Subject: Companion robot for our lesson software

Hello,

We sell lesson software to nursery and primary schools, and want a robot to go with it: a table-top figure that talks with a child, shows a face and the lesson on a touch screen in its head, and turns that head towards whoever speaks. We expect to sell 150 a year.

Our software needs a 7-inch landscape touch display (165 by 100 by 5.5 mm, image 154 by 86, four M3 threads at 148 by 84) and an 85 by 56 mm single-board computer. Schools already have 15 V, 5 A adapters with a 5.5 by 2.1 mm plug. A lesson draws 10 W on average, and the robot must run for three hours unplugged.

It is stored in a cupboard bay 650 mm high and 420 mm wide and deep. One teacher carries it, so 5.5 kg at most. The head should turn at least 45 degrees to each side, within a second, and the face should look anywhere from level to 25 degrees up.

Children will test it. The screen must take a 30 N push while someone holds the robot, and the head a leaning hand of 100 N. Twisting the head by force mustn't break the drive. Standing free, the robot mustn't tip over when a child pushes the screen, on a bare table or on a play mat. Wherever the head moves past something, a gap that lets in a 5 mm rod must also let in a 12 mm one. The battery must be out of reach without a tool, and its door mustn't shed small parts.

It should be smooth, gloss white and easy to wipe, with no screws in view from the front.

A small prototype workshop will build it, with two people on assembly. We can spend 15,000 euros on tooling for the outer shells, all together, and 1,100 euros on building each robot.

Regards,
Marit

**Design reasoning**

**On fixed feet it can't stand firm, so it has to slide**

I start with the push on the screen. With the screen in the head, about 450 mm above the table, 30 N tips with 30 × 0.45 = 13.5 N m. Even at the full 5.5 kg, with feet at the very edge of the 420 mm bay, the weight returns only 54 × 0.21 = 11.3 N m. No robot this tall stands still against 30 N on fixed feet that fit the bay, so on such feet a free robot must slide before it tips. The 30 N is then a strength case for the screen's mount, with the robot held.

The other big load is the leaning hand: 100 N at the side edge of the face, 156 mm from the neck's axis, puts 100 × 0.156 = 15.6 N m on the neck.

**A head that turns beside small fingers**

I weigh two layouts for the head. A head on a visible neck is simple, but the space under its chin opens and closes as it nods, and only a long, bare neck keeps it above 12 mm throughout. A ball in a socket on the shoulders avoids that, provided that pan and tilt cross at the ball's centre: the gap then never changes. I take the ball, 250 mm across, centred 440 mm up. The socket is 125 mm across, and its rim lies just under 1 mm from the ball.

The display's diagonal is 193 mm, and 91 mm in front of the centre, where its back sits, the ball is only 171 mm across. So the face becomes a shallow visor blended onto the ball. It rests leaning back by 8 degrees. With 10 degrees of tilt down and 20 up, it looks from 2 degrees below level to 28 above.

The neck needs a slot under the ball, 27 mm wide for a 24 mm neck. Near the ends of the tilt, the slot's end rises out of the socket. A spherical shield fixed to the neck closes it from inside: the slot reaches about 38 degrees from the neck at worst, and the shield 42. The wall thins on a ramp towards the slot's ends, so a finger is lifted off instead of sheared. The shield lies 3.8 mm inside the socket's rim.

**Turning and nodding**

A servo directly under the head would have to carry it, and would block the middle, where I want the cables. I put the head on a hollow aluminium shaft in two 25 × 37 × 7 bearings, 25 mm apart at their centres. The leaning hand loads each with 15.6 / 0.025 = 620 N, well inside such a bearing's static rating of about 2.6 kN, and bends the shaft's neck (24 outside, 18 inside, section modulus 920 mm³) to 17 MPa, where the alloy yields at about 240.

A standard hobby-size servo beside the shaft drives it through acetal gears of 30 and 45 teeth, module 1. The 1.5 ratio turns 50 degrees of pan into 75 of the servo's 90 each way; a ratio of 2 would need 100. Getting the 1.2 kg head (my estimate) to 60 degrees/s in 0.2 s takes about 0.012 × 5.2 = 0.06 N m, against 0.5 N m rated. I choose the kind with an overload clutch, which slips at 1.3 N m, or 1.95 N m at the head. A twisting child then meets the clutch, and at 55 degrees a stainless lug on a rubber buffer. A hard push at the screen's side edge, 30 × 0.077 = 2.3 N m, also turns the head away.

Tilt uses the same servo, so there is one type to stock. A bent 3 mm aluminium yoke carries the head on two flanged bearings, with their seats bored in line. The servo sits on its own arm and gives only torque. Its rated 0.35 N m allows the head's centre of mass to lie 0.35 / (1.2 × 9.81) = 30 mm off the axis, so the computer and speaker go behind to balance the screen. A hand on the brow pushes past the clutch onto a steel-sleeved stop: 100 × 0.1 / 0.026 gives some 385 N there, 12 mm out from the yoke, so the stop's screw must keep its sleeve firmly clamped. That needs a test.

**Shells for 15,000 euros**

Injection moulding would give the best shells, but I expect one mould for half a body 330 mm across to use up the tooling money. Printed shells need no tools, but too much sanding for two people. I choose vacuum-formed ABS: five simple tools, for two body halves, two head halves and a cap. Forming asks for open shapes, drafted ends and generous radii, which suits a bell-shaped body with fixed flippers blended in. Walls end up at 3 mm on the body and 2.5 mm on the head.

The body halves are bonded, filled and painted as one. The head must open, so its seam stays, backed by printed lips. The faceplate is 2 mm black acrylic, laser cut and taped over the screen's border. The screen is screwed in from behind, so no screw shows in front. Brackets and plates are laser-cut sheet, round parts are turned, and most inner plastic parts are printed. None of these needs a mould.

**Weight low, feet wide**

The base plate is 2 mm galvanised steel, about 1 kg, where aluminium would give a third of that. Four 10 mm posts carry the pan drive above it. The body shell stands on six printed blocks screwed to the plate, and a collar under the ball centres the socket on the bearing housing.

Six feet stand on a 142 mm radius, three of silicone in front and three of polyethylene behind. Light taps leave the robot gripping the table. A real push shifts its weight onto the glides behind. The face leans back, so part of the push presses down, and its lever about the rear foot drops to 0.42 m. At 4.5 kg and a friction of 0.25 it slides at about 12 N, and would tip at 44 × 0.152 / 0.42 = 16 N. If it comes out at 4.9 kg, these become 13 and 18 N.

**Power, cables, assembly**

Four 18650 cells give 7.4 × 5.2 = 38 Wh. They lie in a box on the base plate, behind a door with two captive screws. The power and servo boards sit beside it. The servo supply gives 5 A, against 4.6 A with both servos stalled. Switch, charging socket and service socket are in a recess at the back.

Three leads, 5, 3.5 and 3 mm thick, rise along a post and pass through the shaft's 18 mm bore, with a slack loop below. The screen's and camera's ribbons stay inside the head.

Base, pan drive and head are each built and tried in the open. The body is lowered over the drive and screwed from below. The head then slides onto the shaft, clocked by a pin and held by one set screw, reached through a hatch in its back. The cap, with the speaker, closes the hatch. Service runs the same way backwards.

**Check against the brief**

- Size: met, for a bay of 650 by 420 by 420 mm. 565 mm high, about 570 with the head tilted right back; 374 mm over the flippers and about 330 deep.
- Mass: 4.5 kg by estimate, to be weighed.
- Head travel: met, 50 degrees each way for the 45 asked, and from 2 below level to 28 up for level to 25.
- 45 degrees in a second: 0.75 s at the rated 60 degrees/s, to be tested with the ramps.
- Turning towards whoever speaks: not shown. The one microphone gives no direction, so either the software must find the speaker by camera, or the head needs a second microphone.
- Three hours: 38 / 10 = 3.8 h before losses, which may take a fifth of it; to be tested. That leaves 3.0 h with a new pack and less as it ages, so the pack needs stronger cells: 3.4 Ah ones of the same size would give 7.4 × 6.8 = 50 Wh.
- Display, computer and adapter: met, all three fit as given.
- 30 N on the screen: if one of the two cheeks behind it takes the whole push, that cheek sees 30 × 11.75 / 10.5 = 34 MPa at its weakest section, beside its window, which aluminium takes easily, as this sheet yields at 160 MPa or more. The printed cradle is to be tested.
- 100 N on the head: the neck's shaft and bearings hold by the figures above; yoke, tilt stop, neck plate, shells and bonds are to be tested.
- Forced twisting: the clutches protect the gears; to be tested.
- Push on a free robot: met by calculation on a smooth table with the head facing forward. Even at the screen's top edge, with the face right down, it slides at 11 N and would tip at 44 × 0.152 / 0.49 = 14 N. The friction of 0.25 is assumed, and must be measured on school tables. With the head turned aside, a silicone foot keeps part of the weight and the robot may tip: to be tested. Missed on a mat: above a friction of about 0.3, or with the glides blocked, it tips from about 12 N up, depending on where the face points and how high the push lands. A push from behind lands on the silicone and tips it at about 15 N. Before any robot goes to children, the base needs fold-out legs on silicone feet, which lift it off its glides and keep it from tipping and sliding under 30 N at the screen's top edge, at any tilt and turn of the head, and under the same push from behind, since a robot that slides can also go over the table's edge. Their reach, hinges and locks are still to be worked out. The legs take from the 0.6 to 1 kg still free and from the budget, and have to be tested on table and mat, as even at 5.5 kg they must grip with a friction of 30 / 54 = 0.56.
- Finger gaps: just under 1 mm at the socket and 16 mm under the chin are safe. The 3.8 mm at the shield has 1.2 in hand; a socket 128 mm across would leave 4.8 mm there, with only 0.2 in hand on formed and printed parts. Each robot still needs the rod test, and whether the ball turns without rubbing on the close rim is to be tested.
- Battery: met, tool needed and screws captive.
- Finish: met on the shells and the neck shield, in gloss white paint. The printed shield shows a little near the ends of the tilt, and bare it would be neither glossy nor easy to wipe, so it is smoothed and painted like the shells. It is to be tested for rubbing, as the paint takes up some of its clearance. All outside screws are at the back or underneath.
- Cost: not costed. Formed shells, standard servos and mould-free inner parts serve it. Before release I need prices for the five tools, against 15,000 euros, and for parts and labour, against 1,100 a robot, with the hours two people need for 150 a year.

One more weak spot: the tilt has no brake, so an unpowered head rests on the servo's gear friction. That is to be tested too. The head's centre of mass is still to be worked out, and the head needs ballast if it droops.

The model doesn't have the fold-out legs or the stronger cells yet.

design.py (build123d, millimetres) builds the pieces and their assembly, and ends with product, the parts list, where each made piece names the folder of its shop programs. Its other words: bodies: what moves as one, the first standing still; joins: how the copies of a body hold; joints: a tree, each at 0 in the pose drawn; couples: gears, screws, belts and cables; cables: drawn only; order: each copy with the way it comes from, and how far; show: about six seconds of the product at work; in_place: wound, tied or threaded where it sits; yearly: how many are made in a year; spec: the ratings, loads, sizes and flows of such a product; turn: leaves its place by turning; drives: what moves each axis; tools: tool points with their payload. Part 1 of 3:

FILE: design.py
"""Children's educational companion robot: a bell-shaped body, and a ball head that pans and tilts in a socket on its shoulders."""

import functools
import math

from build123d import *


# ---------------------------------------------------------------- axes
AXIS_Z = 440  # centre of the ball, where pan and tilt cross
LEAN = 8  # at tilt 0 the face leans back, to look up at the child
PAN_RANGE, PAN_STOP = 50, 55
TILT_DOWN, TILT_UP = 10, 20
TILT_BUFFER, TILT_OVERRUN = 0.25, 1  # beyond each end to the rubber and to the steel stop, where the chin's lip is still 16 mm over the shoulder

# ---------------------------------------------------------------- body skin
BELL = [(159, -10), (164, 45), (161, 110), (147, 185), (126, 252), (107, 300), (92, 318), (62, 331), (30, 333)]  # radius, height
RIM_Z, SOCKET_R = 5, 62.6  # the socket's rim lies 0.8 from the ball
FLIPPER_X, FLIPPER_Z, FLIPPER_R, FLIPPER_L, FLIPPER_LEAN, FLIPPER_BLEND = 119, 182, 62, 98, 22, 16
BODY_WALL, GLUE, SEAM = 3, 0.2, 0.18
PANEL_Y, PANEL_Z = 150, 62  # floor and middle of the recess in the back
RECESS, PANEL_WINDOW, PANEL, PANEL_T = (96, 40, 10), (66, 24, 5), (88, 32, 6), 2  # width, height, corner
PANEL_SCREW_X, SWITCH_X, JACK_X, USB_X = 39, -20, 2, 21
SWITCH_CUT, JACK_D, USB_D = (19, 12.7), 8, 12  # KCD1 rocker, M8 and M12 panel sockets
LAMP_AT, LAMP_D, LAMP_FLANGE = (-11, 8.5), 3, 1  # 3 mm charge lamp
STRAP_W, STRAP_T, STRAP_AT, STRAP_ARC = 16, 3, (90, 175), (-35, 50)
COLLAR_Z, COLLAR_R, COLLAR_T, COLLAR_SLEEVE, COLLAR_PLAY, COLLAR_LAND, COLLAR_SPIGOT_Z = 296, 44, 2, 8, 0.6, 5, 329

# ---------------------------------------------------------------- head skin, about the ball's centre, the face toward -y
BALL_R, FACE_Y = 125, 100
FACE_W, FACE_H, BOW_TOP, BOW_SIDE, FACE_CORNER = 225, 177, 225, 160, 58
RIM_W, RIM_H, RIM_OUTER_R, RIM_INNER_R, RIM_ROOT_R, RIM_SLOPE = 8, 3.5, 4.7, 2.8, 2, 20
VISOR_BLEND, VISOR_DRAFT = 20, 1.2
EAR_X, EAR_DROP, EAR_CROWN, EAR_EDGE, EAR_BLEND = 135, 8, 240, 22, 8
EAR_FLANK = ((70, 86), (150, 50))  # x, radius
SCREEN_W, SCREEN_H, SCREEN_Z, CAMERA_Z, LENS_D = 154, 86, 1, 73, 8
HEAD_WALL, LEDGE_W, FACEPLATE_T, FACEPLATE_GAP, TAPE_T = 2.5, 10, 2, 0.3, 1
SLOT_W, SLOT_LAND = 27, 0.4  # the slot for the neck, and the edge that its ramp runs out to
HATCH_Y, HATCH_D, CAP_GAP = 90, 169, 0.6  # service hatch in the back
POCKET_Y, POCKET_D, PILLAR_X, PILLAR_Z = 95, 12, 47, 41  # screw pockets in the back
SPEAKER_Y, SPEAKER_Z, SPEAKER_D, SPEAKER_SCREW_X = 108, 12, 50, 30
GRILLE_D, GRILLE_PITCH, GRILLE_RINGS = 2.5, 6, 3
LIP_ARC, LIP_FRONT, LIP_BACK, LIP_T, LIP_ANGLES = 26, 10, 6, 2, (23, -23, 147, -147)  # from the crown
EAR_LIP_W, EAR_LIP_T, EAR_LIP_ARC = 16, 4, (37, 133)
RING_Y, RING_D, RING_BORE, RING_L, RING_T, SPOKE_W, SPOKE_T = 82.5, 178.5, 149, 11.5, 3, 12, 4.5  # ring inside the hatch
HOOK_W, HOOK_PLAY = 16, 0.3
HOOK = [(0, 88.2), (0, 83), (7.8, 71.5), (12.8, 70.5), (15, 78), (22, 70), (22, 61), (18.5, 61), (6.3, 69), (-2.5, 82), (-2.5, 88.2)]  # behind its catch, height

# ---------------------------------------------------------------- base and frame
BASE_Z, BASE_T, BASE_D, BASE_PLAY, SHELL_HOLE_D = 10, 2, 309, 1, 5.5  # the shell screws have 0.75 of float each way
BLOCK_R, BLOCK_COUNT, BLOCK_W, BLOCK_H, BLOCK_BACK = 146, 6, 24, 10, 8
BLOCK_FLANGE_R, BLOCK_FLANGE_T, BLOCK_KEY_R, BLOCK_KEY_D, BLOCK_KEY_L = 143, 4, 150, 5.5, 4
BLOCK_INSERT_D, BLOCK_INSERT_HEAD = 5.6, (8, 1)  # headed M4 insert, whose head spans the base plate's wide hole
FOOT_R, FOOT_COUNT, FOOT_SEAT = 142, 6, 4  # between the blocks, one of them straight behind the screen
VENT, VENT_PITCH, VENT_COUNT, VENT_Y = (36, 4), 10, 7, 91
POST_D, POST_PITCH, POST_THREAD, POST_DRILL = 10, 100, 10, 14
PACK, PACK_Y, BAY, BOX_WALL = (74, 68, 19), -8, (75, 85), 2.4  # four 18650 cells side by side
BOX_SCREWS, DOOR, DOOR_T, DOOR_SCREW_Y = (88, 44), (80, 112), 6, 50
KEEPER_RECESS, DOOR_SCREW_L, DOOR_THREAD, DOOR_WAIST_D = (7, 2.6), 10, 3, 2.2  # captive screws with their retaining washers
PAD, PAD_T, PAD_SQUEEZE = (40, 56), 4, 1.2
PACK_PLUG, PACK_PLUG_AT, PACK_LEAD = (26, 7, 14), (5, 38.7), (-25, 36)  # the pack's plug lies beside it, behind the door
CLIP_Z, CLIP_REACH, TIE_Z, TIE_X = (90, 150), 14, 34, 5.1

# ---------------------------------------------------------------- pan joint
NECK_Z, NECK_T, NECK_W = 265, 3, 116
BEARING_ID, BEARING_OD, BEARING_W, SPACER_L = 25, 37, 7, 18  # 6805 bearings
INNER_RING_D, OUTER_RING_D = 28.5, 34  # what may bear on each ring
SPACER_PLAY, SPACER_EDGE, WHEEL_PLAY, PILOT_PLAY, END_PLAY = 0.1, 0.3, 0.05, 0.2, 0.3
HOUSING_D, HOUSING_FLOOR, HOUSING_PCD, SPIGOT_D, SPIGOT_L = 52, 2, 45, 38, 2.5
SHAFT_BORE, SHAFT_TAIL, SHAFT_STEP, NECK_D, NECK_L, NECK_PLAY = 18, 65, 4, 24, 66, 0.04
HUB_D, HUB_L, HUB_ROOF, PILOT_D, PILOT_L, PILOT_HOLE_D = 36, 44, 4, 21, 5.5, 21.25
KEY_D, KEY_L, KEY_DROP, KEY_GRIP, KEY_PLAY = 3, 8, 3, 0.02, 0.1  # key pin, under the neck's top
SET_D, SET_L, SET_DROP, SET_FLAT = 4, 6, 9, (6, 0.6)  # set screw, and its flat's height and depth
FLATS_AF, FLATS_L, YOKE_PCD, YOKE_THREAD, YOKE_DRILL = 22, 16, 30, 8, 11
CLIP_GROOVE_D, CLIP_GROOVE_W, CIRCLIP_T = 23.9, 1.3, 1.2  # DIN 471, 25 mm
MODULE, WHEEL_TEETH, PINION_TEETH, BACKLASH, WHEEL_W, PINION_W, HORN_SEAT = 1, 45, 30, 0.1, 8, 10, 1.5
LUG_T, LUG_D, LUG_W, LUG_L, STOP_R = 3, 41, 14, 50, 48
STOP_SCREW_D, BUFFER_D, BUFFER_L, STOP_SLEEVE_L = 5, 8, 8, 15

# ---------------------------------------------------------------- standard servo, from the underside of its ears on the output's axis
SERVO_L, SERVO_W, SERVO_OFFSET, SERVO_BELOW, SERVO_ABOVE = 40, 20, 10, 27.5, 9.5
SERVO_EARS, SERVO_EAR_T, SERVO_HOLES, SERVO_HOLE_D, WASHER_T = 54, 2.5, (48, 10), 4.4, 0.5
PAN_SERVO_PLAY, TILT_SERVO_PLAY, SERVO_SOCKET_Z = 0.3, 0.6, -23  # in their windows; the lead's socket in the far end
HORN_FACE, HORN_D, HORN_T, HORN_PCD, HORN_PILOT, HORN_BOLT_D, HORN_RECESS = 17.5, 20, 2.5, 14, 6, 3.2, (5, 1)  # 25-tooth disc horn

# ---------------------------------------------------------------- tilt joint and head frame
YOKE_X, YOKE_W, YOKE_T, ARM_X, ARM_TOE, CHEEK_X, ACCESS_D = 40, 40, 3, 20, 19, 51.5, 5.5
SHIELD_W, SHIELD_ARC, SHIELD_T, SHIELD_GAP, SHIELD_SCREW_X = 58, 42, 2, 0.5, 24  # leaves under 5 mm below the socket's rim
PIVOT_ID, PIVOT_OD, PIVOT_W, PIVOT_FLANGE, PIVOT_BOND = 5, 13, 4, 1, 0.03  # F695 bearing
DRIVE_ID, DRIVE_OD, DRIVE_W, DRIVE_FLANGE, DRIVE_PLAY = 20, 27, 4, 0.8, 0.02  # F6704 bearing
DRIVE_NOSE = (HORN_RECESS[0] - 0.04, HORN_RECESS[1] - 0.1)  # spigot in the horn's recess
PIVOT_DISC_T, PIVOT_BODY_D, PIVOT_SHOULDER_D, PIVOT_SHOULDER_L, PIVOT_THREAD, PIVOT_RELIEF = 3, 9, 7, 2, 9, (3.8, 1.3)
PIVOT_WASHER = (5.3, 9, 1)  # ISO 7092 M5: it lies loose over the relief, and still bears on the inner ring only
TILT_STOP_R = 26
CHEEK_T, CHEEK_H, CHEEK_FRONT, CHEEK_BACK, CHEEK_OUT, CHEEK_IN = 1.5, 72, 82, 56, 21.5, 18.5
CHEEK_WINDOW, CHEEK_WINDOW_Y = (36, 44, 6), -46
CRADLE_SCREWS, PLATE_SCREWS, PLATE, PLATE_WINDOW = (128, 50), (82, 50), (108, 96, 7), (30, 40, 6)
DISPLAY, DISPLAY_HOLES, DISPLAY_THREAD, DISPLAY_SOCKET = (165, 100, 5.5), (148, 84), 4.5, (-26, 12)  # 7-inch module with four M3 in its back
CRADLE_T, CRADLE_WALL, CRADLE_TABS, CRADLE_TAB_T, CRADLE_WINDOW = 2, 2.4, 140, 4, (104, 70, 8)
CRADLE_FINGER_W, CRADLE_PILOT_L = 30, 2
CAMERA_BOARD, CAMERA_HOLES, CAMERA_HOLDER = 32, 28, 14
COMPUTER, COMPUTER_HOLES, COMPUTER_Z, COMPUTER_HOLES_Z = (56, 85), (49, 58), -4, 10  # Raspberry Pi pattern

# ---------------------------------------------------------------- circuit boards; a socket is (series, ways, x, y, angle)
PCB_T, PCB_CORNER, VH_PIN_D, STANDOFF_L = 1.6, 3, 1.7, 8
POWER_AT, POWER_SIZE, POWER_HOLES = (0, 91), (110, 66), (101, 57)
SERVO_BOARD_AT, SERVO_BOARD_SIZE, SERVO_BOARD_HOLES = (92, 0), (56, 70), (47, 61)
AUDIO_AT, AUDIO_SIZE, AUDIO_HOLES, MIC_AT, MIC_D = (43, 65), (48, 26), ((-20, -8), (20, -8)), (17, 3), 1.5
BOOT_D = 6
POWER_SOCKETS = {"battery": ("VH", 3, -36, -25, 0), "switch": ("VH", 2, -36, 24, 0), "charge": ("XH", 5, 32, -27, 0), "rails": ("VH", 4, 48, 0, 90),
                 "signals": ("PH", 3, -11, -28.5, 0), "lamp": ("PH", 2, -22, -28.5, 0)}
SERVO_SOCKETS = {"rails": ("VH", 4, 0, 27, 0), "pan": ("XH", 3, 22, 8, 90), "tilt": ("XH", 3, 22, -6, 90), "head": ("XH", 4, -22, 8, 90), "signals": ("PH", 3, 8, -28, 0)}
AUDIO_SOCKETS = {"computer": ("PH", 7, 0, -6, 0), "speaker": ("PH", 2, -14, 2, 90)}
SERIES = {"VH": (3.96, 3.9, 8.5, 16.5), "XH": (2.5, 4.9, 5.8, 9.8), "PH": (2, 3.9, 4.5, 8)}  # JST: pitch, ends, depth, mated height

# ---------------------------------------------------------------- holes for standard parts
CLEAR = {2: 2.2, 2.5: 2.7, 3: 3.4, 4: 4.5, 5: 5.5}
PITCH = {2: 0.4, 2.5: 0.45, 3: 0.5, 4: 0.7, 5: 0.8}
CLINCH = {3: (4.2, 6.3, 1.5), 4: (5.4, 7.9, 2)}  # shank, body, height
INSERT_L = {2: 4, 3: 5, 4: 6}
STANDOFF_D, LEAD_IN = 4.2, 0.5

# ---------------------------------------------------------------- sizes that follow
BASE_TOP = BASE_Z + BASE_T
POST_L = NECK_Z - BASE_TOP
NECK_TOP = NECK_Z + NECK_T
HOUSING_H = HOUSING_FLOOR + 2 * BEARING_W + SPACER_L
SHOULDER_Z = NECK_TOP + HOUSING_H
LOW_BEARING_Z = NECK_TOP + HOUSING_FLOOR
LUG_Z = LOW_BEARING_Z - END_PLAY - SPACER_L - LUG_T
WHEEL_Z = LUG_Z - WHEEL_W
GEAR_CENTRES = MODULE * (WHEEL_TEETH + PINION_TEETH) / 2
PINION_Z = NECK_Z - HORN_FACE + HORN_SEAT - PINION_W
STOP_ANGLE = PAN_STOP + math.degrees(math.asin((LUG_W + BUFFER_D) / 2 / STOP_R))
YOKE_Z = SHOULDER_Z + NECK_L + HUB_ROOF
YOKE_H = AXIS_Z - YOKE_Z
SERVO_X = ARM_X - YOKE_T - SERVO_EAR_T
DRIVE_L = CHEEK_X - SERVO_X - HORN_FACE
PIVOT_L = CHEEK_X - YOKE_X - PIVOT_FLANGE
RELIEF_Z = PIVOT_L + PIVOT_W - 0.3
LEDGE_Y = FACE_Y - RIM_H
FACEPLATE_Y = LEDGE_Y + TAPE_T
DISPLAY_Y = LEDGE_Y - DISPLAY[2]
PLATE_BACK = CHEEK_BACK + CHEEK_T
PILLAR_L = POCKET_Y - HEAD_WALL - PLATE_BACK
BACK_PILLAR_L = RING_Y - PLATE_BACK
RAMP_R = math.sqrt((BALL_R - HEAD_WALL) ** 2 - (SLOT_W / 2) ** 2) + SLOT_LAND
RAMP_REACH = math.sqrt(BALL_R ** 2 - RAMP_R ** 2)
SLOT_ANGLES = (TILT_DOWN + TILT_OVERRUN - LEAN, TILT_UP + TILT_OVERRUN + LEAN)  # where the neck stands at the steel stop, forward and back
SLOT_FRONT, SLOT_BACK = (RAMP_R * math.sin(a) + SLOT_W / 2 * math.cos(a) for a in map(math.radians, SLOT_ANGLES))
BOX_H = PACK[2] + PAD_T - PAD_SQUEEZE + BOX_WALL
PACK_LEAD_Z = BASE_TOP + PACK_PLUG[2] / 2
PCB_Z = BASE_Z + STANDOFF_L
UP = (Align.CENTER, Align.CENTER, Align.MIN)
DOWN = (Align.CENTER, Align.CENTER, Align.MAX)


def ring_of(radius, count, start=0):
    """Points evenly round a circle."""
    return [(radius * math.cos(a), radius * math.sin(a)) for a in (math.radians(start + 360 * k / count) for k in range(count))]


def corners(size, at=(0, 0)):
    """The four corners of a rectangle."""
    return [(at[0] + i * size[0] / 2, at[1] + j * size[1] / 2) for i, j in ((1, 1), (-1, 1), (-1, -1), (1, -1))]


def both(x=0, y=0):
    """A point and its opposite."""
    return [(x, y), (-x, -y)]


# ---------------------------------------------------------------- hole patterns
BLOCKS = ring_of(BLOCK_R, BLOCK_COUNT)
FEET = ring_of(FOOT_R, FOOT_COUNT, 180 / BLOCK_COUNT)
POSTS = corners((POST_PITCH, POST_PITCH))
BOARD_POSTS = corners(POWER_HOLES, POWER_AT) + corners(SERVO_BOARD_HOLES, SERVO_BOARD_AT)
HOUSING_HOLES = ring_of(HOUSING_PCD / 2, 4, 45)
YOKE_HOLES = ring_of(YOKE_PCD / 2, 4, 45)
HORN_HOLES = ring_of(HORN_PCD / 2, 4)
EAR_HOLES = corners(SERVO_HOLES, (SERVO_OFFSET, 0))
PAN_SERVO_HOLES = corners(SERVO_HOLES, (SERVO_OFFSET, GEAR_CENTRES))
PAN_STOPS = [(s * STOP_R * math.sin(math.radians(STOP_ANGLE)), -STOP_R * math.cos(math.radians(STOP_ANGLE))) for s in (1, -1)]
PILLARS = corners((2 * PILLAR_X, 2 * PILLAR_Z))
SCREEN_SCREWS = corners(DISPLAY_HOLES, (0, SCREEN_Z))
COMPUTER_POSTS = corners(COMPUTER_HOLES, (0, COMPUTER_Z + COMPUTER_HOLES_Z))
SPEAKER_SCREWS = [(x, SPEAKER_Z) for x, _ in both(SPEAKER_SCREW_X)]
CAMERA_SCREWS = [(x, CAMERA_Z - CAMERA_HOLES / 2) for x, _ in both(CAMERA_HOLES / 2)]
AUDIO_SCREWS = [(AUDIO_AT[0] - x, AUDIO_AT[1] + y) for x, y in AUDIO_HOLES]
MIC_PORT = (AUDIO_AT[0] - MIC_AT[0], AUDIO_AT[1] + MIC_AT[1])
GRILLE = [(0, SPEAKER_Z)] + [(x, SPEAKER_Z + z) for k in range(1, GRILLE_RINGS + 1) for x, z in ring_of(k * GRILLE_PITCH, 6 * k)]


def front(y):
    """The plane that looks forward, y in front of the origin."""
    return Plane.XZ.offset(y)


def back(y):
    """The plane that looks backward, y behind the origin."""
    return Plane(origin=(0, y, 0), x_dir=(-1, 0, 0), z_dir=(0, 1, 0))


# ================================================================ skin
@functools.cache
def bell(inset):
    """The body without its flippers, inset from the outer face."""
    line = Edge.make_spline([Vector(*p) for p in BELL])
    points = [line.position_at(k / 24) + line.tangent_at(k / 24).rotate(Axis.Z, 90) * inset for k in range(25)]
    with BuildPart() as part:
        with BuildSketch(Plane.YZ):
            with BuildLine():
                Spline(*points)
                Polyline(points[-1], (0, points[-1].Y + 3), (0, points[0].Y - 14), points[0])  # both ends are coned, as draft for the forming tool
            make_face()
        revolve(axis=Axis.Z)
    return part.part


@functools.cache
def body_form(inset):
    """The bell with both flippers blended in."""
    with BuildPart() as flipper:
        with BuildSketch(Plane.XZ):
            Ellipse(FLIPPER_R - inset, FLIPPER_L - inset)
            split(bisect_by=Plane.YZ, keep=Keep.BOTTOM)
        revolve(axis=Axis.Z)
    with BuildPart() as part:
        add(bell(inset))
        with PolarLocations(0, 2):
            with Locations(Pos(FLIPPER_X, 0, FLIPPER_Z) * Rot(0, -FLIPPER_LEAN, 0)):
                add(flipper.part)
        fillet(part.edges(Select.NEW), FLIPPER_BLEND + inset)
    return part.part


@functools.cache
def body_front_form(inset):
    with BuildPart() as part:
        add(body_form(inset))
        split(bisect_by=front(SEAM / 2), keep=Keep.TOP)  # seam: bonded, then filled and painted over
    return part.part


@functools.cache
def body_back_form(inset):
    """The back half, with the recess for the rear panel."""
    with BuildPart() as recess:
        with BuildSketch(back(PANEL_Y - inset)):
            with Locations((0, PANEL_Z)):
                RectangleRounded(RECESS[0] + 1.5 * inset, RECESS[1] + 1.5 * inset, RECESS[2] + 0.75 * inset)
        extrude(amount=30, taper=-15)
        fillet(recess.faces().sort_by(Axis.Y)[0].edges(), 1 + inset)
    with BuildPart() as part:
        add(body_form(inset))
        split(bisect_by=front(-SEAM / 2), keep=Keep.BOTTOM)
        add(recess.part, mode=Mode.SUBTRACT)
        fillet(part.edges(Select.NEW), 4.5 - inset)
    return part.part


@functools.cache
def face_outline(grow):
    """Four bows with round corners, grown from the edge of the face's recess."""
    w, h = FACE_W / 2, FACE_H / 2
    with BuildSketch() as sketch:
        with Locations((0, h - BOW_TOP)):
            Circle(BOW_TOP + grow)
        for place, bow in ((Pos(0, BOW_TOP - h), BOW_TOP), (Pos(w - BOW_SIDE, 0) * Rot(0, 0, 180), BOW_SIDE), (Pos(BOW_SIDE - w, 0), BOW_SIDE)):
            with Locations(place):
                Circle(bow + grow, mode=Mode.INTERSECT)
        fillet(sketch.vertices(), FACE_CORNER + grow)
    return sketch.sketch


@functools.cache
def ear_form(inset):
    """One ear on +x, about its own axis."""
    (x0, r0), (x1, r1) = EAR_FLANK
    slant = inset * math.hypot(x1 - x0, r1 - r0) / (x1 - x0)
    with BuildPart() as ear:
        with BuildSketch() as profile:
            with Locations(Pos(EAR_X - EAR_CROWN, 0) * Rot(0, 0, 180)):
                Circle(EAR_CROWN - inset)
            Polygon((x0, slant - r0), (x1, slant - r1), (x1, r1 - slant), (x0, r0 - slant), align=None, mode=Mode.INTERSECT)
            fillet(profile.vertices().group_by(Axis.X)[-1], EAR_EDGE - inset)
            split(bisect_by=Plane.XZ, keep=Keep.BOTTOM)
        revolve(axis=Axis.X)
    return ear.part


@functools.cache
def head_form(inset):
    """The ball with its visor, the recess for the faceplate and both ears, inset from the outer face."""
    with BuildPart() as visor:
        with BuildSketch(front(FACE_Y - inset)):
            add(face_outline(RIM_W - inset))
        extrude(amount=-(FACE_Y - inset - 2), taper=-VISOR_DRAFT)
        fillet(visor.faces().sort_by(Axis.Y)[0].edges(), RIM_OUTER_R - inset)
        with BuildSketch(front(LEDGE_Y - inset)):
            add(face_outline(inset * math.tan(math.radians(45 - RIM_SLOPE / 2))))
        extrude(amount=RIM_H + 1, taper=-RIM_SLOPE, mode=Mode.SUBTRACT)
        fillet(visor.faces().filter_by(Plane.XZ).sort_by(Axis.Y)[0].inner_wires()[0].edges(), RIM_INNER_R - inset)
        fillet(visor.faces().filter_by(Plane.XZ).sort_by(Axis.Y)[1].edges(), RIM_ROOT_R + inset)
    with BuildPart() as part:
        Sphere(BALL_R - inset, rotation=(90, 0, 90))
        split(bisect_by=front(FACE_Y - 10), keep=Keep.BOTTOM)
        add(visor.part)
        fillet([e for e in part.edges(Select.NEW) if e.center().Y > 12 - FACE_Y], VISOR_BLEND + inset)
        with Locations(Pos(0, 0, -EAR_DROP), Pos(0, 0, -EAR_DROP) * Rot(0, 180, 0)):
            add(ear_form(inset))
        fillet(part.edges(Select.NEW), EAR_BLEND + inset)
    return part.part


@functools.cache
def head_front_form(inset):
    with BuildPart() as part:
        add(head_form(inset))
        split(bisect_by=front(SEAM / 2), keep=Keep.TOP)  # seam over the crown
    return part.part


@functools.cache
def head_back_form(inset):
    with BuildPart() as part:
        add(head_form(inset))
        split(bisect_by=front(-SEAM / 2), keep=Keep.BOTTOM)
    return part.part


@functools.cache
def head_cap_form(inset):
    """The back of the ball with four screw pockets; it runs on past the hatch, to be trimmed."""
    with BuildPart() as pocket:
        with BuildSketch(back(POCKET_Y - inset)):
            Circle(POCKET_D / 2 + 0.8 * inset)
        extrude(amount=35, taper=-12)
        fillet(pocket.faces().sort_by(Axis.Y)[0].edges(), 3.5 + inset)
    with BuildPart() as part:
        Sphere(BALL_R - inset, rotation=(90, 0, 0))
        split(bisect_by=back(HATCH_Y - 8), keep=Keep.TOP)
        with Locations(*[(x, 0, z) for x, z in PILLARS]):
            add(pocket.part, mode=Mode.SUBTRACT)
        fillet(part.edges(Select.NEW), 4 - inset)
    return part.part


def neck_slot():
    """The slot under the ball with its ramp. Its ends rise out of the socket, so the wall runs out to them at 6 to 12 degrees and lifts a finger off the shield."""
    ends = [Rot(0, 0, a) for a in (-SLOT_ANGLES[0], SLOT_ANGLES[1])]
    with BuildPart() as part:
        with BuildSketch(Plane.YZ):
            with BuildLine():
                fore, aft = ([(end * Pos(*p)).position for p in ((0, -RAMP_R), (way * (RAMP_REACH + 2), -RAMP_R), (way * (RAMP_REACH + 2), -BALL_R - 20))] for end, way in zip(ends, (-1, 1)))
                Polyline(*fore, *aft[::-1])
                RadiusArc(aft[0], fore[0], RAMP_R)
            make_face()
        extrude(amount=RAMP_REACH + 2, both=True)
        with BuildSketch():
            with Locations((0, (SLOT_BACK - SLOT_FRONT) / 2)):
                SlotOverall(SLOT_FRONT + SLOT_BACK, SLOT_W, rotation=90)
        extrude(amount=-BALL_R - 1)
    return part.part


def make_body_front():
    with BuildPart() as part:
        add(body_front_form(0))
        add(body_front_form(BODY_WALL), mode=Mode.SUBTRACT)
        split(bisect_by=Plane.XY.offset(RIM_Z), keep=Keep.TOP)
        with Locations((0, 0, COLLAR_Z)):
            Cylinder(SOCKET_R, 60, align=UP, mode=Mode.SUBTRACT)
    return part.part


def make_body_back():
    with BuildPart() as part:
        add(body_back_form(0))
        add(body_back_form(BODY_WALL), mode=Mode.SUBTRACT)
        split(bisect_by=Plane.XY.offset(RIM_Z), keep=Keep.TOP)
        with Locations((0, 0, COLLAR_Z)):
            Cylinder(SOCKET_R, 60, align=UP, mode=Mode.SUBTRACT)
        with BuildSketch(back(PANEL_Y + 1)):
            with Locations((0, PANEL_Z)):
                RectangleRounded(*PANEL_WINDOW)
                with Locations(*both(PANEL_SCREW_X)):
                    Circle(CLEAR[3] / 2)
        extrude(amount=-BODY_WALL - 2, mode=Mode.SUBTRACT)
    return part.part


def make_head_front():
    with BuildPart() as part:
        add(head_front_form(0))
        add(head_front_form(HEAD_WALL), mode=Mode.SUBTRACT)
        with BuildSketch(front(FACE_Y)):
            add(face_outline(-LEDGE_W))
        extrude(amount=-10, mode=Mode.SUBTRACT)
        add(neck_slot(), mode=Mode.SUBTRACT)
    return part.part


def make_head_back():
    """Slides over the lips of the front half, and is screwed to the head's frame by the ring in its hatch."""
    with BuildPart() as part:
        add(head_back_form(0))
        add(head_back_form(HEAD_WALL), mode=Mode.SUBTRACT)
        add(neck_slot(), mode=Mode.SUBTRACT)
        split(bisect_by=back(HATCH_Y), keep=Keep.BOTTOM)
        with BuildSketch(back(HATCH_Y)):
            Circle(HATCH_D / 2)
        extrude(amount=-5, mode=Mode.SUBTRACT)
    return part.part


def make_head_cap():
    """Closes the hatch and carries the speaker; it clears the body's socket, so it comes off with the head in place."""
    with BuildPart() as part:
        add(head_cap_form(0))
        add(head_cap_form(HEAD_WALL), mode=Mode.SUBTRACT)
        split(bisect_by=back(HATCH_Y + CAP_GAP), keep=Keep.TOP)
        with BuildSketch(back(POCKET_Y - 5)):
            with Locations(*PILLARS):
                Circle(CLEAR[3] / 2)
            with Locations(*GRILLE):
                Circle(GRILLE_D / 2)
        extrude(amount=40, mode=Mode.SUBTRACT)
    return part.part


def make_faceplate():
    with BuildPart() as part:
        with BuildSketch():
            add(face_outline(-FACEPLATE_GAP))
            with Locations((0, SCREEN_Z)):
                RectangleRounded(SCREEN_W, SCREEN_H, 1, mode=Mode.SUBTRACT)
            with Locations((0, CAMERA_Z)):
                Circle(LENS_D / 2, mode=Mode.SUBTRACT)
            with Locations(MIC_PORT):
                Circle(MIC_D / 2, mode=Mode.SUBTRACT)  # microphone port
        extrude(amount=FACEPLATE_T)
    return part.part


# ================================================================ inside the body shell
def make_seam_strap():
    """Bonded over the seam inside each flipper."""
    with BuildPart() as part:
        with BuildSketch(Plane.XZ):
            with Locations(STRAP_AT):
                Polygon((0, 0), *[Vector(200, 0).rotate(Axis.Z, a) for a in STRAP_ARC], align=None)
        extrude(amount=STRAP_W / 2, both=True)
        add(body_form(BODY_WALL + GLUE), mode=Mode.INTERSECT)
        add(body_form(BODY_WALL + GLUE + STRAP_T), mode=Mode.SUBTRACT)
    return part.part


def make_mounting_block():
    """Six key into a ring, which sets the screws' circle and rounds the shell. It is bonded in while its skirt and the shell's rim stand on one flat bench, and the skirt then centres the base plate."""
    skirt, foot, half, outside = (BASE_D + BASE_PLAY) / 2, RIM_Z - BASE_TOP, 180 / BLOCK_COUNT, BLOCK_R + 20
    under = BLOCK_H - BLOCK_FLANGE_T
    with BuildPart() as part:
        with BuildSketch(Plane.XZ.rotated((0, 0, 0.03 - half))):
            Polygon((skirt + 1, foot), (outside, foot), (outside, BLOCK_H), (BLOCK_FLANGE_R, BLOCK_H), (BLOCK_FLANGE_R, under), (skirt, under), (skirt, foot + 1), align=None)
        revolve(axis=Axis.Z, revolution_arc=2 * (half - 0.03))
        with BuildSketch():
            with Locations((BLOCK_R - BLOCK_BACK, 0)):
                RectangleRounded(outside - BLOCK_R + BLOCK_BACK - 1, BLOCK_W, 5, align=(Align.MIN, Align.CENTER))
        extrude(amount=BLOCK_H)
        for angle, grow, mode in ((half, 0, Mode.ADD), (-half, PILOT_PLAY, Mode.SUBTRACT)):
            with BuildSketch(Plane.XY.offset(under)):
                with Locations(Rot(0, 0, angle) * Pos(BLOCK_KEY_R, 0)):
                    Rectangle(BLOCK_KEY_D / 2 + 2 * grow, 2 * BLOCK_KEY_L)
                    with Locations((0, BLOCK_KEY_L)):
                        Circle(BLOCK_KEY_D / 2 + grow)
            extrude(amount=BLOCK_FLANGE_T, mode=mode)
        with Locations(Pos(0, 0, -BASE_TOP) * Rot(0, 0, 90)):
            add(bell(BODY_WALL + GLUE), mode=Mode.INTERSECT)
        split(bisect_by=front(-part.part.bounding_box().min.Y - 1), keep=Keep.BOTTOM)  # blunts the outer corner
        with Locations((BLOCK_R, 0)):
            Cylinder(BLOCK_INSERT_D / 2, INSERT_L[4] + 2, align=UP, mode=Mode.SUBTRACT)
            Cylinder(BLOCK_INSERT_HEAD[0] / 2 + PILOT_PLAY, BLOCK_INSERT_HEAD[1], align=UP, mode=Mode.SUBTRACT)  # the insert's head is set flush
    return part.part


def make_collar():
    """The dish under the ball. Its spigot sits in the socket and its sleeve slides on the bearing housing, so it centres the socket and leaves the shell's height free."""
    hole, spigot, rim, top = (HOUSING_D + COLLAR_PLAY) / 2, SOCKET_R - GLUE, SOCKET_R + COLLAR_LAND, COLLAR_SPIGOT_Z - COLLAR_Z
    inside = spigot - COLLAR_T
    with BuildPart() as part:
        with BuildSketch(Plane.XZ):
            Polygon((hole + 1.5, 0), (COLLAR_R, 0), (rim, rim - COLLAR_R), (rim, top), (inside, top), (inside, inside - COLLAR_R + COLLAR_T + 1), (COLLAR_R - 1, COLLAR_T),
                    (hole + 3, COLLAR_T), (hole + 3, COLLAR_SLEEVE), (hole, COLLAR_SLEEVE), (hole, 1.5), align=None)
        revolve(axis=Axis.Z)
        with Locations((0, 0, -COLLAR_Z)):
            add(bell(BODY_WALL + GLUE), mode=Mode.INTERSECT)
        with BuildSketch(Plane.XZ):
            Polygon((inside, top - 4), (spigot, top - 4), (spigot, top - LEAD_IN), (spigot - LEAD_IN, top), (inside, top), align=None)
        revolve(axis=Axis.Z)
    return part.part


def make_rear_panel():
    with BuildPart() as part:
        with BuildSketch():
            RectangleRounded(*PANEL)
            with Locations(*both(PANEL_SCREW_X)):
                Circle(CLEAR[3] / 2, mode=Mode.SUBTRACT)
            with Locations((-SWITCH_X, 0)):
                Rectangle(*SWITCH_CUT, mode=Mode.SUBTRACT)
            for x, d in ((JACK_X, JACK_D), (USB_X, USB_D)):
                with Locations((-x, 0)):
                    Circle(d / 2 + 0.15, mode=Mode.SUBTRACT)
            with Locations(LAMP_AT):
                Circle(LAMP_D / 2 + 0.1, mode=Mode.SUBTRACT)
        extrude(amount=PANEL_T)
    return part.part


# ================================================================ base and frame
def make_base_plate():
    holes = ((SHELL_HOLE_D, BLOCKS), (CLEAR[4], POSTS), (CLINCH[4][0], FEET), (CLEAR[3], corners(BOX_SCREWS)), (CLINCH[3][0], both(y=DOOR_SCREW_Y)), (STANDOFF_D, BOARD_POSTS))
    with BuildPart() as part:
        with BuildSketch():
            Circle(BASE_D / 2)
            RectangleRounded(*BAY, 1, mode=Mode.SUBTRACT)
            with GridLocations(VENT_PITCH, 2 * VENT_Y, VENT_COUNT, 2):
                SlotOverall(*VENT, rotation=90, mode=Mode.SUBTRACT)
            for d, places in holes:
                with Locations(*places):
                    Circle(d / 2, mode=Mode.SUBTRACT)
        extrude(amount=BASE_T)
    return part.part


def make_battery_box():
    with BuildPart() as part:
        with BuildSketch():
            RectangleRounded(BAY[0] + 2 * BOX_WALL, BAY[1] + 2 * BOX_WALL, 3)
            with GridLocations(0, BOX_SCREWS[1], 1, 2):
                SlotCenterToCenter(BOX_SCREWS[0], 9)
        extrude(amount=BOX_H)
        with BuildSketch():
            RectangleRounded(*BAY, 1)
        extrude(amount=BOX_H - BOX_WALL, mode=Mode.SUBTRACT)
        with Locations((PACK_PLUG_AT[0], PACK_Y + PACK[1] / 2 + 0.5)):
            Box(PACK_PLUG[0] + 4, BAY[1] - PACK[1], BOX_H, align=(Align.CENTER, Align.MIN, Align.MIN))  # stops the pack and nests its plug
        with Locations(PACK_PLUG_AT):
            Box(*[side + 0.5 for side in PACK_PLUG], align=UP, mode=Mode.SUBTRACT)
            Box(PACK_PLUG[0] + 4, 5, PACK_PLUG[2] / 2 + 3, align=UP, mode=Mode.SUBTRACT)
        with BuildSketch():
            with Locations(PACK_LEAD):
                RectangleRounded(16, 12, 3)  # lets the battery lead's plug through
        extrude(amount=BOX_H, mode=Mode.SUBTRACT)
        with Locations(*corners(BOX_SCREWS)):
            Cylinder(2, INSERT_L[3] + 3, align=UP, mode=Mode.SUBTRACT)
    return part.part


def make_battery_door():
    with BuildPart() as part:
        with BuildSketch():
            RectangleRounded(*DOOR, 6)
            with Locations(*both(y=DOOR_SCREW_Y)):
                Circle(CLEAR[3] / 2, mode=Mode.SUBTRACT)
        extrude(amount=DOOR_T)
        with BuildSketch(Plane.XY.offset(DOOR_T)):
            RectangleRounded(BAY[0] - 0.8, BAY[1] - 0.8, 2)  # locates in the plate and carries the pack
        extrude(amount=BASE_T)
        chamfer(part.edges().group_by(Axis.Z)[-1], LEAD_IN)
        with Locations(*[(x, y, DOOR_T) for x, y in both(y=DOOR_SCREW_Y)]):
            Cylinder(KEEPER_RECESS[0] / 2, KEEPER_RECESS[1], align=DOWN, mode=Mode.SUBTRACT)  # for the washer, and the thread as it backs out
    return part.part


def make_battery_pad():
    with BuildPart() as part:
        with BuildSketch():
            RectangleRounded(*PAD, 4)
        extrude(amount=PAD_T)
    return part.part


def make_post():
    with BuildPart() as part:
        Cylinder(POST_D / 2, POST_L, align=UP)
        chamfer(part.edges().filter_by(GeomType.CIRCLE), LEAD_IN)
        with Locations(Pos(0, 0, POST_L), Rot(180, 0, 0)):
            Cylinder(2, POST_THREAD, align=DOWN, mode=Mode.SUBTRACT)
            Cylinder((4 - PITCH[4]) / 2, POST_DRILL, align=DOWN, mode=Mode.SUBTRACT)
    return part.part


def servo_window(play):
    """About the output's axis."""
    with BuildSketch() as sketch:
        with Locations((SERVO_OFFSET, 0)):
            RectangleRounded(SERVO_L + play, SERVO_W + play, 1)
    return sketch.sketch


def make_neck_plate():
    with BuildPart() as part:
        with BuildSketch():
            RectangleRounded(NECK_W, NECK_W, (NECK_W - POST_PITCH) / 2)
            Circle((SPIGOT_D + PILOT_PLAY) / 2, mode=Mode.SUBTRACT)
            with Locations((0, GEAR_CENTRES + PAN_SERVO_PLAY / 2)):
                add(servo_window(PAN_SERVO_PLAY), mode=Mode.SUBTRACT)  # the case lies against the inner edge, which sets the gears' centres
            for d, places in ((CLEAR[4], POSTS), (3, HOUSING_HOLES + PAN_SERVO_HOLES), (CLEAR[STOP_SCREW_D], PAN_STOPS)):
                with Locations(*places):
                    Circle(d / 2, mode=Mode.SUBTRACT)
        extrude(amount=NECK_T)
    return part.part


# ================================================================ pan joint
def make_bearing_housing():
    with BuildPart() as part:
        Cylinder(HOUSING_D / 2, HOUSING_H, align=UP)
        Cylinder(SPIGOT_D / 2, SPIGOT_L, align=DOWN)
        with Locations((0, 0, HOUSING_H)):
            CounterBoreHole(OUTER_RING_D / 2, BEARING_OD / 2, HOUSING_H - HOUSING_FLOOR)  # H7: two 6805 bearings slide in, and the retainer shuts them in
        rims = part.edges().filter_by(GeomType.CIRCLE).group_by(Axis.Z)
        chamfer([*rims[-1], rims[0].sort_by(SortBy.RADIUS)[-1]], LEAD_IN)
        with Locations(*HOUSING_HOLES):
            Hole(CLEAR[3] / 2)
    return part.part


def make_bearing_retainer():
    with BuildPart() as part:
        with BuildSketch():
            Circle(HOUSING_D / 2)
            Circle(OUTER_RING_D / 2, mode=Mode.SUBTRACT)
            with Locations(*HOUSING_HOLES):
                Circle(CLEAR[3] / 2, mode=Mode.SUBTRACT)
        extrude(amount=NECK_T)
    return part.part


def sleeve(bore, outside, length, edge=0):
    with BuildPart() as part:
        Cylinder(outside / 2, length, align=UP)
        Hole(bore / 2)
        if edge:
            chamfer(part.edges().filter_by(GeomType.CIRCLE), edge)
    return part.part


def make_outer_spacer():
    return sleeve(OUTER_RING_D, BEARING_OD - SPACER_PLAY, SPACER_L, SPACER_EDGE)


def make_inner_spacer():
    return sleeve(BEARING_ID + SPACER_PLAY, INNER_RING_D, SPACER_L, SPACER_EDGE)


def make_pan_shaft():
    """z = 0 is the shoulder on the upper bearing. The head's hub slides onto its neck."""
    with BuildPart() as part:
        Cylinder(BEARING_ID / 2, SHAFT_TAIL, align=DOWN)  # h6: it slides into two 6805 bearings
        Cylinder(INNER_RING_D / 2, SHAFT_STEP, align=UP)
        Cylinder((NECK_D - NECK_PLAY) / 2, NECK_L, align=UP)
        Hole(SHAFT_BORE / 2)
        rims = part.edges().filter_by(GeomType.CIRCLE).group_by(Axis.Z)
        chamfer([*rims[0], *rims[-1]], LEAD_IN)
        with BuildSketch(Plane.XY.offset(WHEEL_Z - SHOULDER_Z)):
            Circle(BEARING_ID)
            Circle(CLIP_GROOVE_D / 2, mode=Mode.SUBTRACT)
        extrude(amount=-CLIP_GROOVE_W, mode=Mode.SUBTRACT)
        with Locations(*[(0, y, -SHAFT_TAIL) for _, y in both(y=FLATS_AF / 2 + 2)]):
            Box(BEARING_ID, 4, FLATS_L, align=UP, mode=Mode.SUBTRACT)
        with Locations((0, NECK_D / 2, NECK_L - SET_DROP)):
            Box(NECK_D, 2 * SET_FLAT[1], SET_FLAT[0], mode=Mode.SUBTRACT)  # sunk, so that a slack set screw still keeps the head on
        with Locations((0, -NECK_D / 2, NECK_L)):
            Box(KEY_D + KEY_PLAY, NECK_D, 2 * KEY_DROP, align=DOWN, mode=Mode.SUBTRACT)  # notch for the key pin
    return part.part


def make_neck_hub():
    """z = 0 carries the yoke. It sits on the top of the shaft's neck, clocked by a pin and held by one set screw, which a key reaches through the hatch."""
    with BuildPart() as part:
        Cylinder(HUB_D / 2, HUB_L, align=DOWN)
        Cylinder(PILOT_D / 2, PILOT_L, align=UP)
        Hole(SHAFT_BORE / 2)
        with Locations((0, 0, -HUB_ROOF)):
            Cylinder(NECK_D / 2, HUB_L, align=DOWN, mode=Mode.SUBTRACT)
        rims = part.edges().filter_by(GeomType.CIRCLE).group_by(Axis.Z)
        chamfer([*rims[0], *rims[-1]], LEAD_IN)
        with Locations(*YOKE_HOLES):
            Cylinder(1.5, YOKE_THREAD, align=DOWN, mode=Mode.SUBTRACT)
            Cylinder((3 - PITCH[3]) / 2, YOKE_DRILL, align=DOWN, mode=Mode.SUBTRACT)
        for plane, drop, d in ((back(0), SET_DROP, SET_D), (front(0), KEY_DROP, KEY_D - KEY_GRIP)):
            with BuildSketch(plane):
                with Locations((0, -HUB_ROOF - drop)):
                    Circle(d / 2)
            extrude(amount=HUB_D, mode=Mode.SUBTRACT)
    return part.part


def keyed_bore(play):
    """The bore for the shaft's two flats, which face along x."""
    with BuildSketch() as sketch:
        Circle((BEARING_ID + play) / 2)
        Rectangle(FLATS_AF + play, 2 * BEARING_ID, mode=Mode.INTERSECT)
    return sketch.sketch


def make_stop_lug():
    with BuildPart() as part:
        with BuildSketch() as sketch:
            Circle(LUG_D / 2)
            Rectangle(LUG_L, LUG_W, align=(Align.MIN, Align.CENTER))
            fillet(sketch.vertices().filter_by(lambda v: v.X > 0), 3)
            add(keyed_bore(PILOT_PLAY), mode=Mode.SUBTRACT)
        extrude(amount=LUG_T)
    return part.part


def gear_outline(teeth):
    """Involute teeth of 20 degrees, one of them on +x."""
    pitch, pressure = MODULE * teeth / 2, math.radians(20)
    base, root, tip = pitch * math.cos(pressure), pitch - 1.25 * MODULE, pitch + MODULE

    def flank(r, k, side):
        roll = math.acos(min(base / r, 1))
        half = (math.pi * MODULE / 2 - BACKLASH) / (2 * pitch) + math.tan(pressure) - pressure - math.tan(roll) + roll
        angle = 2 * math.pi * k / teeth + side * half
        return r * math.cos(angle), r * math.sin(angle)

    with BuildSketch() as sketch:
        with BuildLine():
            for k in range(teeth):
                ThreePointArc(*[flank(r, k, -1) for r in (root, pitch, tip)])
                RadiusArc(flank(tip, k, -1), flank(tip, k, 1), -tip)
                ThreePointArc(*[flank(r, k, 1) for r in (tip, pitch, root)])
                RadiusArc(flank(root, k, 1), flank(root, k + 1, -1), -root)
        make_face()
    return sketch.sketch


def make_pan_wheel():
    with BuildPart() as part:
        with BuildSketch():
            add(gear_outline(WHEEL_TEETH))
            add(keyed_bore(WHEEL_PLAY), mode=Mode.SUBTRACT)
        extrude(amount=WHEEL_W)
    return part.part


def make_pan_pinion():
    with BuildPart() as part:
        extrude(gear_outline(PINION_TEETH), amount=PINION_W, dir=(0, 0, 1))
        with Locations((0, 0, PINION_W)):
            CounterBoreHole(HORN_PILOT / 2, (HORN_D + SPACER_PLAY) / 2, HORN_SEAT)  # centres on the 20 mm disc horn
        with Locations(*HORN_HOLES):
            Hole(HORN_BOLT_D / 2)
    return part.part


# ================================================================ tilt joint
def bent_strip(left, right, axis):
    """A U that fits on the hub's pilot; its arms, at -left and +right, end round the tilt axis."""
    with BuildPart() as part:
        with BuildSketch(Plane.XZ):
            with Locations((-left, 0)):
                RectangleRounded(left + right, 2 * axis, 2 * YOKE_T, align=Align.MIN)
            with Locations((YOKE_T - left, YOKE_T)):
                RectangleRounded(left + right - 2 * YOKE_T, 2 * axis, YOKE_T, align=Align.MIN, mode=Mode.SUBTRACT)
        extrude(amount=YOKE_W / 2, both=True)
        with BuildSketch(Plane.YZ):
            SlotCenterToCenter(2 * axis, YOKE_W, rotation=90)
        extrude(amount=YOKE_X, both=True, mode=Mode.INTERSECT)
        with BuildSketch():
            Circle(PILOT_HOLE_D / 2)
            with Locations(*YOKE_HOLES):
                Circle(CLEAR[3] / 2)
        extrude(amount=YOKE_T, mode=Mode.SUBTRACT)
    return part.part


def make_servo_arm():
    """Stands on the yoke's foot, and takes only the servo's torque; the servo is tightened once the drive hub has centred it."""
    axis = YOKE_H - YOKE_T
    with BuildPart() as part:
        add(bent_strip(YOKE_X, ARM_X, axis))
        split(bisect_by=Plane.YZ.offset(-ARM_TOE))
        fillet(part.edges().filter_by(Axis.Z).group_by(Axis.X)[0], 4)
        with BuildSketch(Plane.YZ):
            with Locations(Pos(0, axis) * Rot(0, 0, -90)):
                add(servo_window(TILT_SERVO_PLAY))
                with Locations(*EAR_HOLES):
                    Circle(1.5)
        extrude(amount=ARM_X, mode=Mode.SUBTRACT)
    return part.part


def make_yoke():
    """Carries the head on two bearings, whose seats are bored in line after bending; both are held by retaining compound."""
    with BuildPart() as part:
        add(bent_strip(YOKE_X, YOKE_X, YOKE_H))
        with Locations(*both(SHIELD_SCREW_X)):
            Hole(CLEAR[3] / 2, YOKE_T)
        for way, seat, access in ((1, DRIVE_OD, []), (-1, PIVOT_OD, EAR_HOLES)):  # F6704 on the right, F695 on the left
            with BuildSketch(Plane.YZ):
                with Locations(Pos(0, YOKE_H) * Rot(0, 0, -90)):
                    Circle((seat + PIVOT_BOND) / 2)
                    with Locations((TILT_STOP_R, 0)):
                        Circle(CLEAR[STOP_SCREW_D] / 2)
                    for place in access:
                        with Locations(place):
                            Circle(ACCESS_D / 2)  # lets a driver through to the servo's screw
            extrude(amount=way * YOKE_X, mode=Mode.SUBTRACT)
    return part.part


def make_drive_hub():
    """z = 0 bears on the right cheek. It runs in the F6704 bearing, free along the axis, and centres the servo's horn on its far end."""
    with BuildPart() as part:
        Cylinder(HORN_PILOT / 2, CHEEK_T, align=DOWN)
        Cylinder((DRIVE_ID - DRIVE_PLAY) / 2, DRIVE_L, align=UP)
        Cylinder(DRIVE_NOSE[0] / 2, DRIVE_L + DRIVE_NOSE[1], align=UP)
        rims = part.edges().filter_by(GeomType.CIRCLE)
        chamfer([*rims.group_by(Axis.Z)[0], *rims.group_by(Axis.Z)[-1], *rims.group_by(SortBy.RADIUS)[-1]], SPACER_EDGE)
        with Locations(*HORN_HOLES):
            Hole(HORN_BOLT_D / 2)
    return part.part


def make_neck_shield():
    """A strip of a sphere about the tilt axis, which closes the neck's slot from inside. It hangs under the yoke on two pillars, centred by the hub; its wings give if the shell brushes them."""
    outer, top = BALL_R - HEAD_WALL - SHIELD_GAP, -YOKE_H - PILLAR_L
    reach = 2 * outer * math.tan(math.radians(SHIELD_ARC))
    with BuildPart() as part:
        with BuildSketch(Plane.YZ):
            Polygon((0, 0), (-reach, -2 * outer), (reach, -2 * outer), align=None)
        extrude(amount=SHIELD_W / 2, both=True)
        Sphere(outer - SHIELD_T, rotation=(0, -90, 0), mode=Mode.SUBTRACT)
        with Locations((0, 0, top)):
            Box(SHIELD_W, YOKE_W + 4, 20, align=DOWN)
        fillet([e for e in part.edges(Select.NEW) if e.geom_type == GeomType.CIRCLE and abs(e.center().X) < 1], 3)
        Sphere(outer, rotation=(0, -90, 0), mode=Mode.INTERSECT)
        with Locations((0, 0, top)):
            CounterBoreHole(NECK_D / 2 + 0.5, HUB_D / 2 + 0.2, HUB_L - PILLAR_L + 0.5)
        with Locations(*[(x, 0, top) for x, _ in both(SHIELD_SCREW_X)]):
            Cylinder(2, INSERT_L[3] + 2, align=DOWN, mode=Mode.SUBTRACT)
    return part.part


def make_tilt_pivot():
    """z = 0 bears on the cheek; its disc has the horn's hole pattern."""
    relief_d, relief_w = PIVOT_RELIEF
    with BuildPart() as part:
        Cylinder(HORN_PILOT / 2, CHEEK_T, align=DOWN)
        for d, length in ((HORN_D, PIVOT_DISC_T), (PIVOT_BODY_D, PIVOT_L - PIVOT_SHOULDER_L), (PIVOT_SHOULDER_D, PIVOT_L), (PIVOT_ID, PIVOT_L + PIVOT_W + PIVOT_THREAD)):
            Cylinder(d / 2, length, align=UP)
        rims = part.edges().filter_by(GeomType.CIRCLE).group_by(Axis.Z)
        chamfer([*rims[0], *rims[-1]], LEAD_IN)
        with BuildSketch(Plane.XY.offset(RELIEF_Z)):
            Circle(PIVOT_ID)
            Circle(relief_d / 2, mode=Mode.SUBTRACT)
        extrude(amount=relief_w, mode=Mode.SUBTRACT)
        with Locations(*HORN_HOLES):
            Hole(1.5)
    return part.part

def cheek_web_holes():
    """Pilot, horn screws, a lightening window, and two slots whose ends stop the tilt: the left cheek uses one for the rubber buffer, the right cheek the other for the steel sleeve."""
    width = BUFFER_D + 1
    play = math.degrees((width - BUFFER_D) / 2 / TILT_STOP_R)
    with BuildSketch() as sketch:
        Circle((HORN_PILOT + PILOT_PLAY) / 2)
        with Locations(*HORN_HOLES):
            Circle(CLEAR[3] / 2)
        with Locations((CHEEK_WINDOW_Y, 0)):
            RectangleRounded(*CHEEK_WINDOW)
        for side, beyond in ((1, TILT_BUFFER), (-1, TILT_OVERRUN)):
            first, last = sorted(side * (90 - a) for a in (LEAN - TILT_DOWN - beyond + play, LEAN + TILT_UP + beyond - play))
            SlotArc(Edge.make_circle(TILT_STOP_R, start_angle=first, end_angle=last), width)
    return sketch.sketch


def make_head_cheek():
    """A Z: its front flange turns out for the cradle, its rear flange in for the computer plate."""
    t = CHEEK_T
    with BuildPart() as part:
        with BuildSketch(Plane.XZ) as section:
            Polygon((-CHEEK_FRONT, CHEEK_OUT), (-CHEEK_FRONT, 0), (CHEEK_BACK - t, 0), (CHEEK_BACK - t, -CHEEK_IN), (CHEEK_BACK, -CHEEK_IN), (CHEEK_BACK, t), (t - CHEEK_FRONT, t), (t - CHEEK_FRONT, CHEEK_OUT), align=None)
            bends = section.vertices().filter_by(lambda v: -1 < v.Y < t + 1).sort_by(Axis.X)
            fillet([bends[0], bends[3]], 2 * t)
            fillet(section.vertices().filter_by(lambda v: min((Vector(v) - Vector(b)).length for b in bends[1:3]) < 0.01), t)
        extrude(amount=CHEEK_H / 2, both=True)
        fillet(part.edges().filter_by(Axis.X).filter_by(lambda e: e.length < 2 * t), 4)
        extrude(cheek_web_holes(), amount=t, dir=(0, 0, 1), mode=Mode.SUBTRACT)
        for (across, high), d, reach in ((CRADLE_SCREWS, CLEAR[3], -CHEEK_FRONT), (PLATE_SCREWS, CLINCH[3][0], CHEEK_BACK)):
            with BuildSketch(Plane.YZ):
                with Locations(*[(y, across / 2 - CHEEK_X) for y, _ in both(high / 2)]):
                    Circle(d / 2)
            extrude(amount=reach, mode=Mode.SUBTRACT)
    return part.part


# ================================================================ inside the head
def make_computer_plate():
    with BuildPart() as part:
        with BuildSketch():
            RectangleRounded(*PLATE)
            RectangleRounded(*PLATE_WINDOW, mode=Mode.SUBTRACT)
            for d, places in ((CLEAR[3], corners(PLATE_SCREWS) + [(x, TIE_Z) for x, _ in both(TIE_X)]), (CLINCH[3][0], PILLARS), (STANDOFF_D, COMPUTER_POSTS)):
                with Locations(*places):
                    Circle(d / 2, mode=Mode.SUBTRACT)
        extrude(amount=CHEEK_T)
    return part.part


def make_screen_cradle():
    """z = 0 is its back. The screen is screwed into its pocket; six pilots locate it in the face's window, and its pads are bonded behind the ledge."""
    w, h = DISPLAY[0] + 0.6, DISPLAY[1] + 0.6
    seat, pads = DISPLAY_Y - CHEEK_FRONT, LEDGE_Y - HEAD_WALL - CHEEK_FRONT
    with BuildPart() as part:
        with BuildSketch() as tabs:
            add(face_outline(-4))
            Rectangle(CRADLE_TABS, FACE_H, mode=Mode.INTERSECT)
            Rectangle(SHIELD_W + 10, FACE_H, align=(Align.CENTER, Align.MAX), mode=Mode.SUBTRACT)  # the shield swings through here
        extrude(amount=CRADLE_TAB_T)
        with BuildSketch():
            add(tabs.sketch)
            add(face_outline(-LEDGE_W), mode=Mode.SUBTRACT)
            Rectangle(CAMERA_HOLDER + 10, FACE_H, mode=Mode.SUBTRACT)
            with Locations((0, SCREEN_Z)):
                RectangleRounded(w + 2 * CRADLE_WALL, h + 2 * CRADLE_WALL, 3)
        extrude(amount=pads)
        with BuildSketch() as fingers:
            add(face_outline(-LEDGE_W - PILOT_PLAY))
            Rectangle(FACE_W, CRADLE_FINGER_W, mode=Mode.INTERSECT)
        extrude(amount=CRADLE_TAB_T)
        with BuildSketch():
            add([tabs.sketch, fingers.sketch])
            add(face_outline(-LEDGE_W - PILOT_PLAY), mode=Mode.INTERSECT)
            add(face_outline(-LEDGE_W - PILOT_PLAY - CRADLE_WALL), mode=Mode.SUBTRACT)
            Rectangle(CAMERA_HOLDER + 10, FACE_H, mode=Mode.SUBTRACT)
        extrude(amount=pads + CRADLE_PILOT_L)
        chamfer(part.edges().group_by(Axis.Z)[-1], LEAD_IN)
        with Locations((0, SCREEN_Z, seat)):
            Box(w, h, pads, align=UP, mode=Mode.SUBTRACT)
        with BuildSketch(Plane.XY.offset(CRADLE_T)):
            with Locations((0, SCREEN_Z)):
                RectangleRounded(w - 6, h - 6, 3)
        extrude(amount=pads, mode=Mode.SUBTRACT)
        for d, places in ((9, corners(CRADLE_SCREWS)), (12, SCREEN_SCREWS), (8, CAMERA_SCREWS + AUDIO_SCREWS), (BOOT_D + 4, [MIC_PORT])):
            with Locations(*places):
                Cylinder(d / 2, seat, align=UP)
        with BuildSketch():
            RectangleRounded(*CRADLE_WINDOW)
            with Locations((0, CAMERA_Z)):
                Rectangle(CAMERA_HOLDER + 0.6, CAMERA_HOLDER + 0.6)
            with Locations(MIC_PORT):
                Circle(BOOT_D / 2)
            with Locations(*SCREEN_SCREWS):
                Circle(CLEAR[3] / 2)
            for series, ways, x, y, angle in AUDIO_SOCKETS.values():
                with Locations((AUDIO_AT[0] - x, AUDIO_AT[1] + y)):
                    SlotCenterToCenter((ways - 1) * SERIES[series][0], 3.5, rotation=angle)  # room for the socket's legs
        extrude(amount=pads + CRADLE_PILOT_L, mode=Mode.SUBTRACT)
        for m, places in ((3, corners(CRADLE_SCREWS)), (2, CAMERA_SCREWS + AUDIO_SCREWS)):
            with Locations(*places):
                Cylinder((m + 1) / 2, INSERT_L[m] + 2, align=UP, mode=Mode.SUBTRACT)
    return part.part


def make_faceplate_tape():
    with BuildPart() as part:
        with BuildSketch():
            add(face_outline(-1.5))
            add(face_outline(0.5 - LEDGE_W), mode=Mode.SUBTRACT)
        extrude(amount=TAPE_T)
    return part.part


def make_screen_gasket():
    """Double-sided tape: it bonds the faceplate's window to the screen's border, and isn't squeezed."""
    with BuildPart() as part:
        with BuildSketch():
            RectangleRounded(DISPLAY[0] - 1, DISPLAY[1] - 2, 2)
            RectangleRounded(SCREEN_W + 1, SCREEN_H + 1, 1, mode=Mode.SUBTRACT)
        extrude(amount=TAPE_T)
    return part.part


def make_head_lip():
    """Bonded in the front half; the back half slides over it."""
    outer = BALL_R - HEAD_WALL - GLUE
    with BuildPart() as part:
        with BuildSketch(Plane.YZ) as section:
            Circle(outer)
            Circle(outer - LIP_T, mode=Mode.SUBTRACT)
            with Locations((-LIP_FRONT, 0)):
                Rectangle(LIP_FRONT + LIP_BACK, BALL_R, align=Align.MIN, mode=Mode.INTERSECT)
            chamfer(section.vertices().group_by(Axis.X)[-1].sort_by(Axis.Y)[-1], 1)
        revolve(section.sketch.rotate(Axis.Y, -LIP_ARC / 2), axis=Axis.Y, revolution_arc=LIP_ARC)
    return part.part


def make_ear_lip():
    """Backs the seam through an ear, where the head is gripped; bonded in the front half, like the other lips."""
    with BuildPart() as part:
        with BuildSketch(Plane.XZ):
            Polygon((0, 0), *[Vector(0, 2 * BALL_R).rotate(Axis.Z, -a) for a in EAR_LIP_ARC], align=None)
        extrude(amount=EAR_LIP_W / 2, both=True)
        for inset, mode in ((HEAD_WALL + GLUE, Mode.INTERSECT), (HEAD_WALL + GLUE + EAR_LIP_T, Mode.SUBTRACT)):
            with BuildPart(mode=mode) as form:
                Sphere(BALL_R - inset, rotation=(90, 0, 90))
                with Locations((0, 0, -EAR_DROP)):
                    add(ear_form(inset))
                fillet(form.edges(Select.NEW), EAR_BLEND + inset)
        ends = part.faces().filter_by(GeomType.PLANE).sort_by(SortBy.AREA)[:2]
        chamfer([e for end in ends for e in end.edges().filter_by(GeomType.CIRCLE)], 1.2)
    return part.part
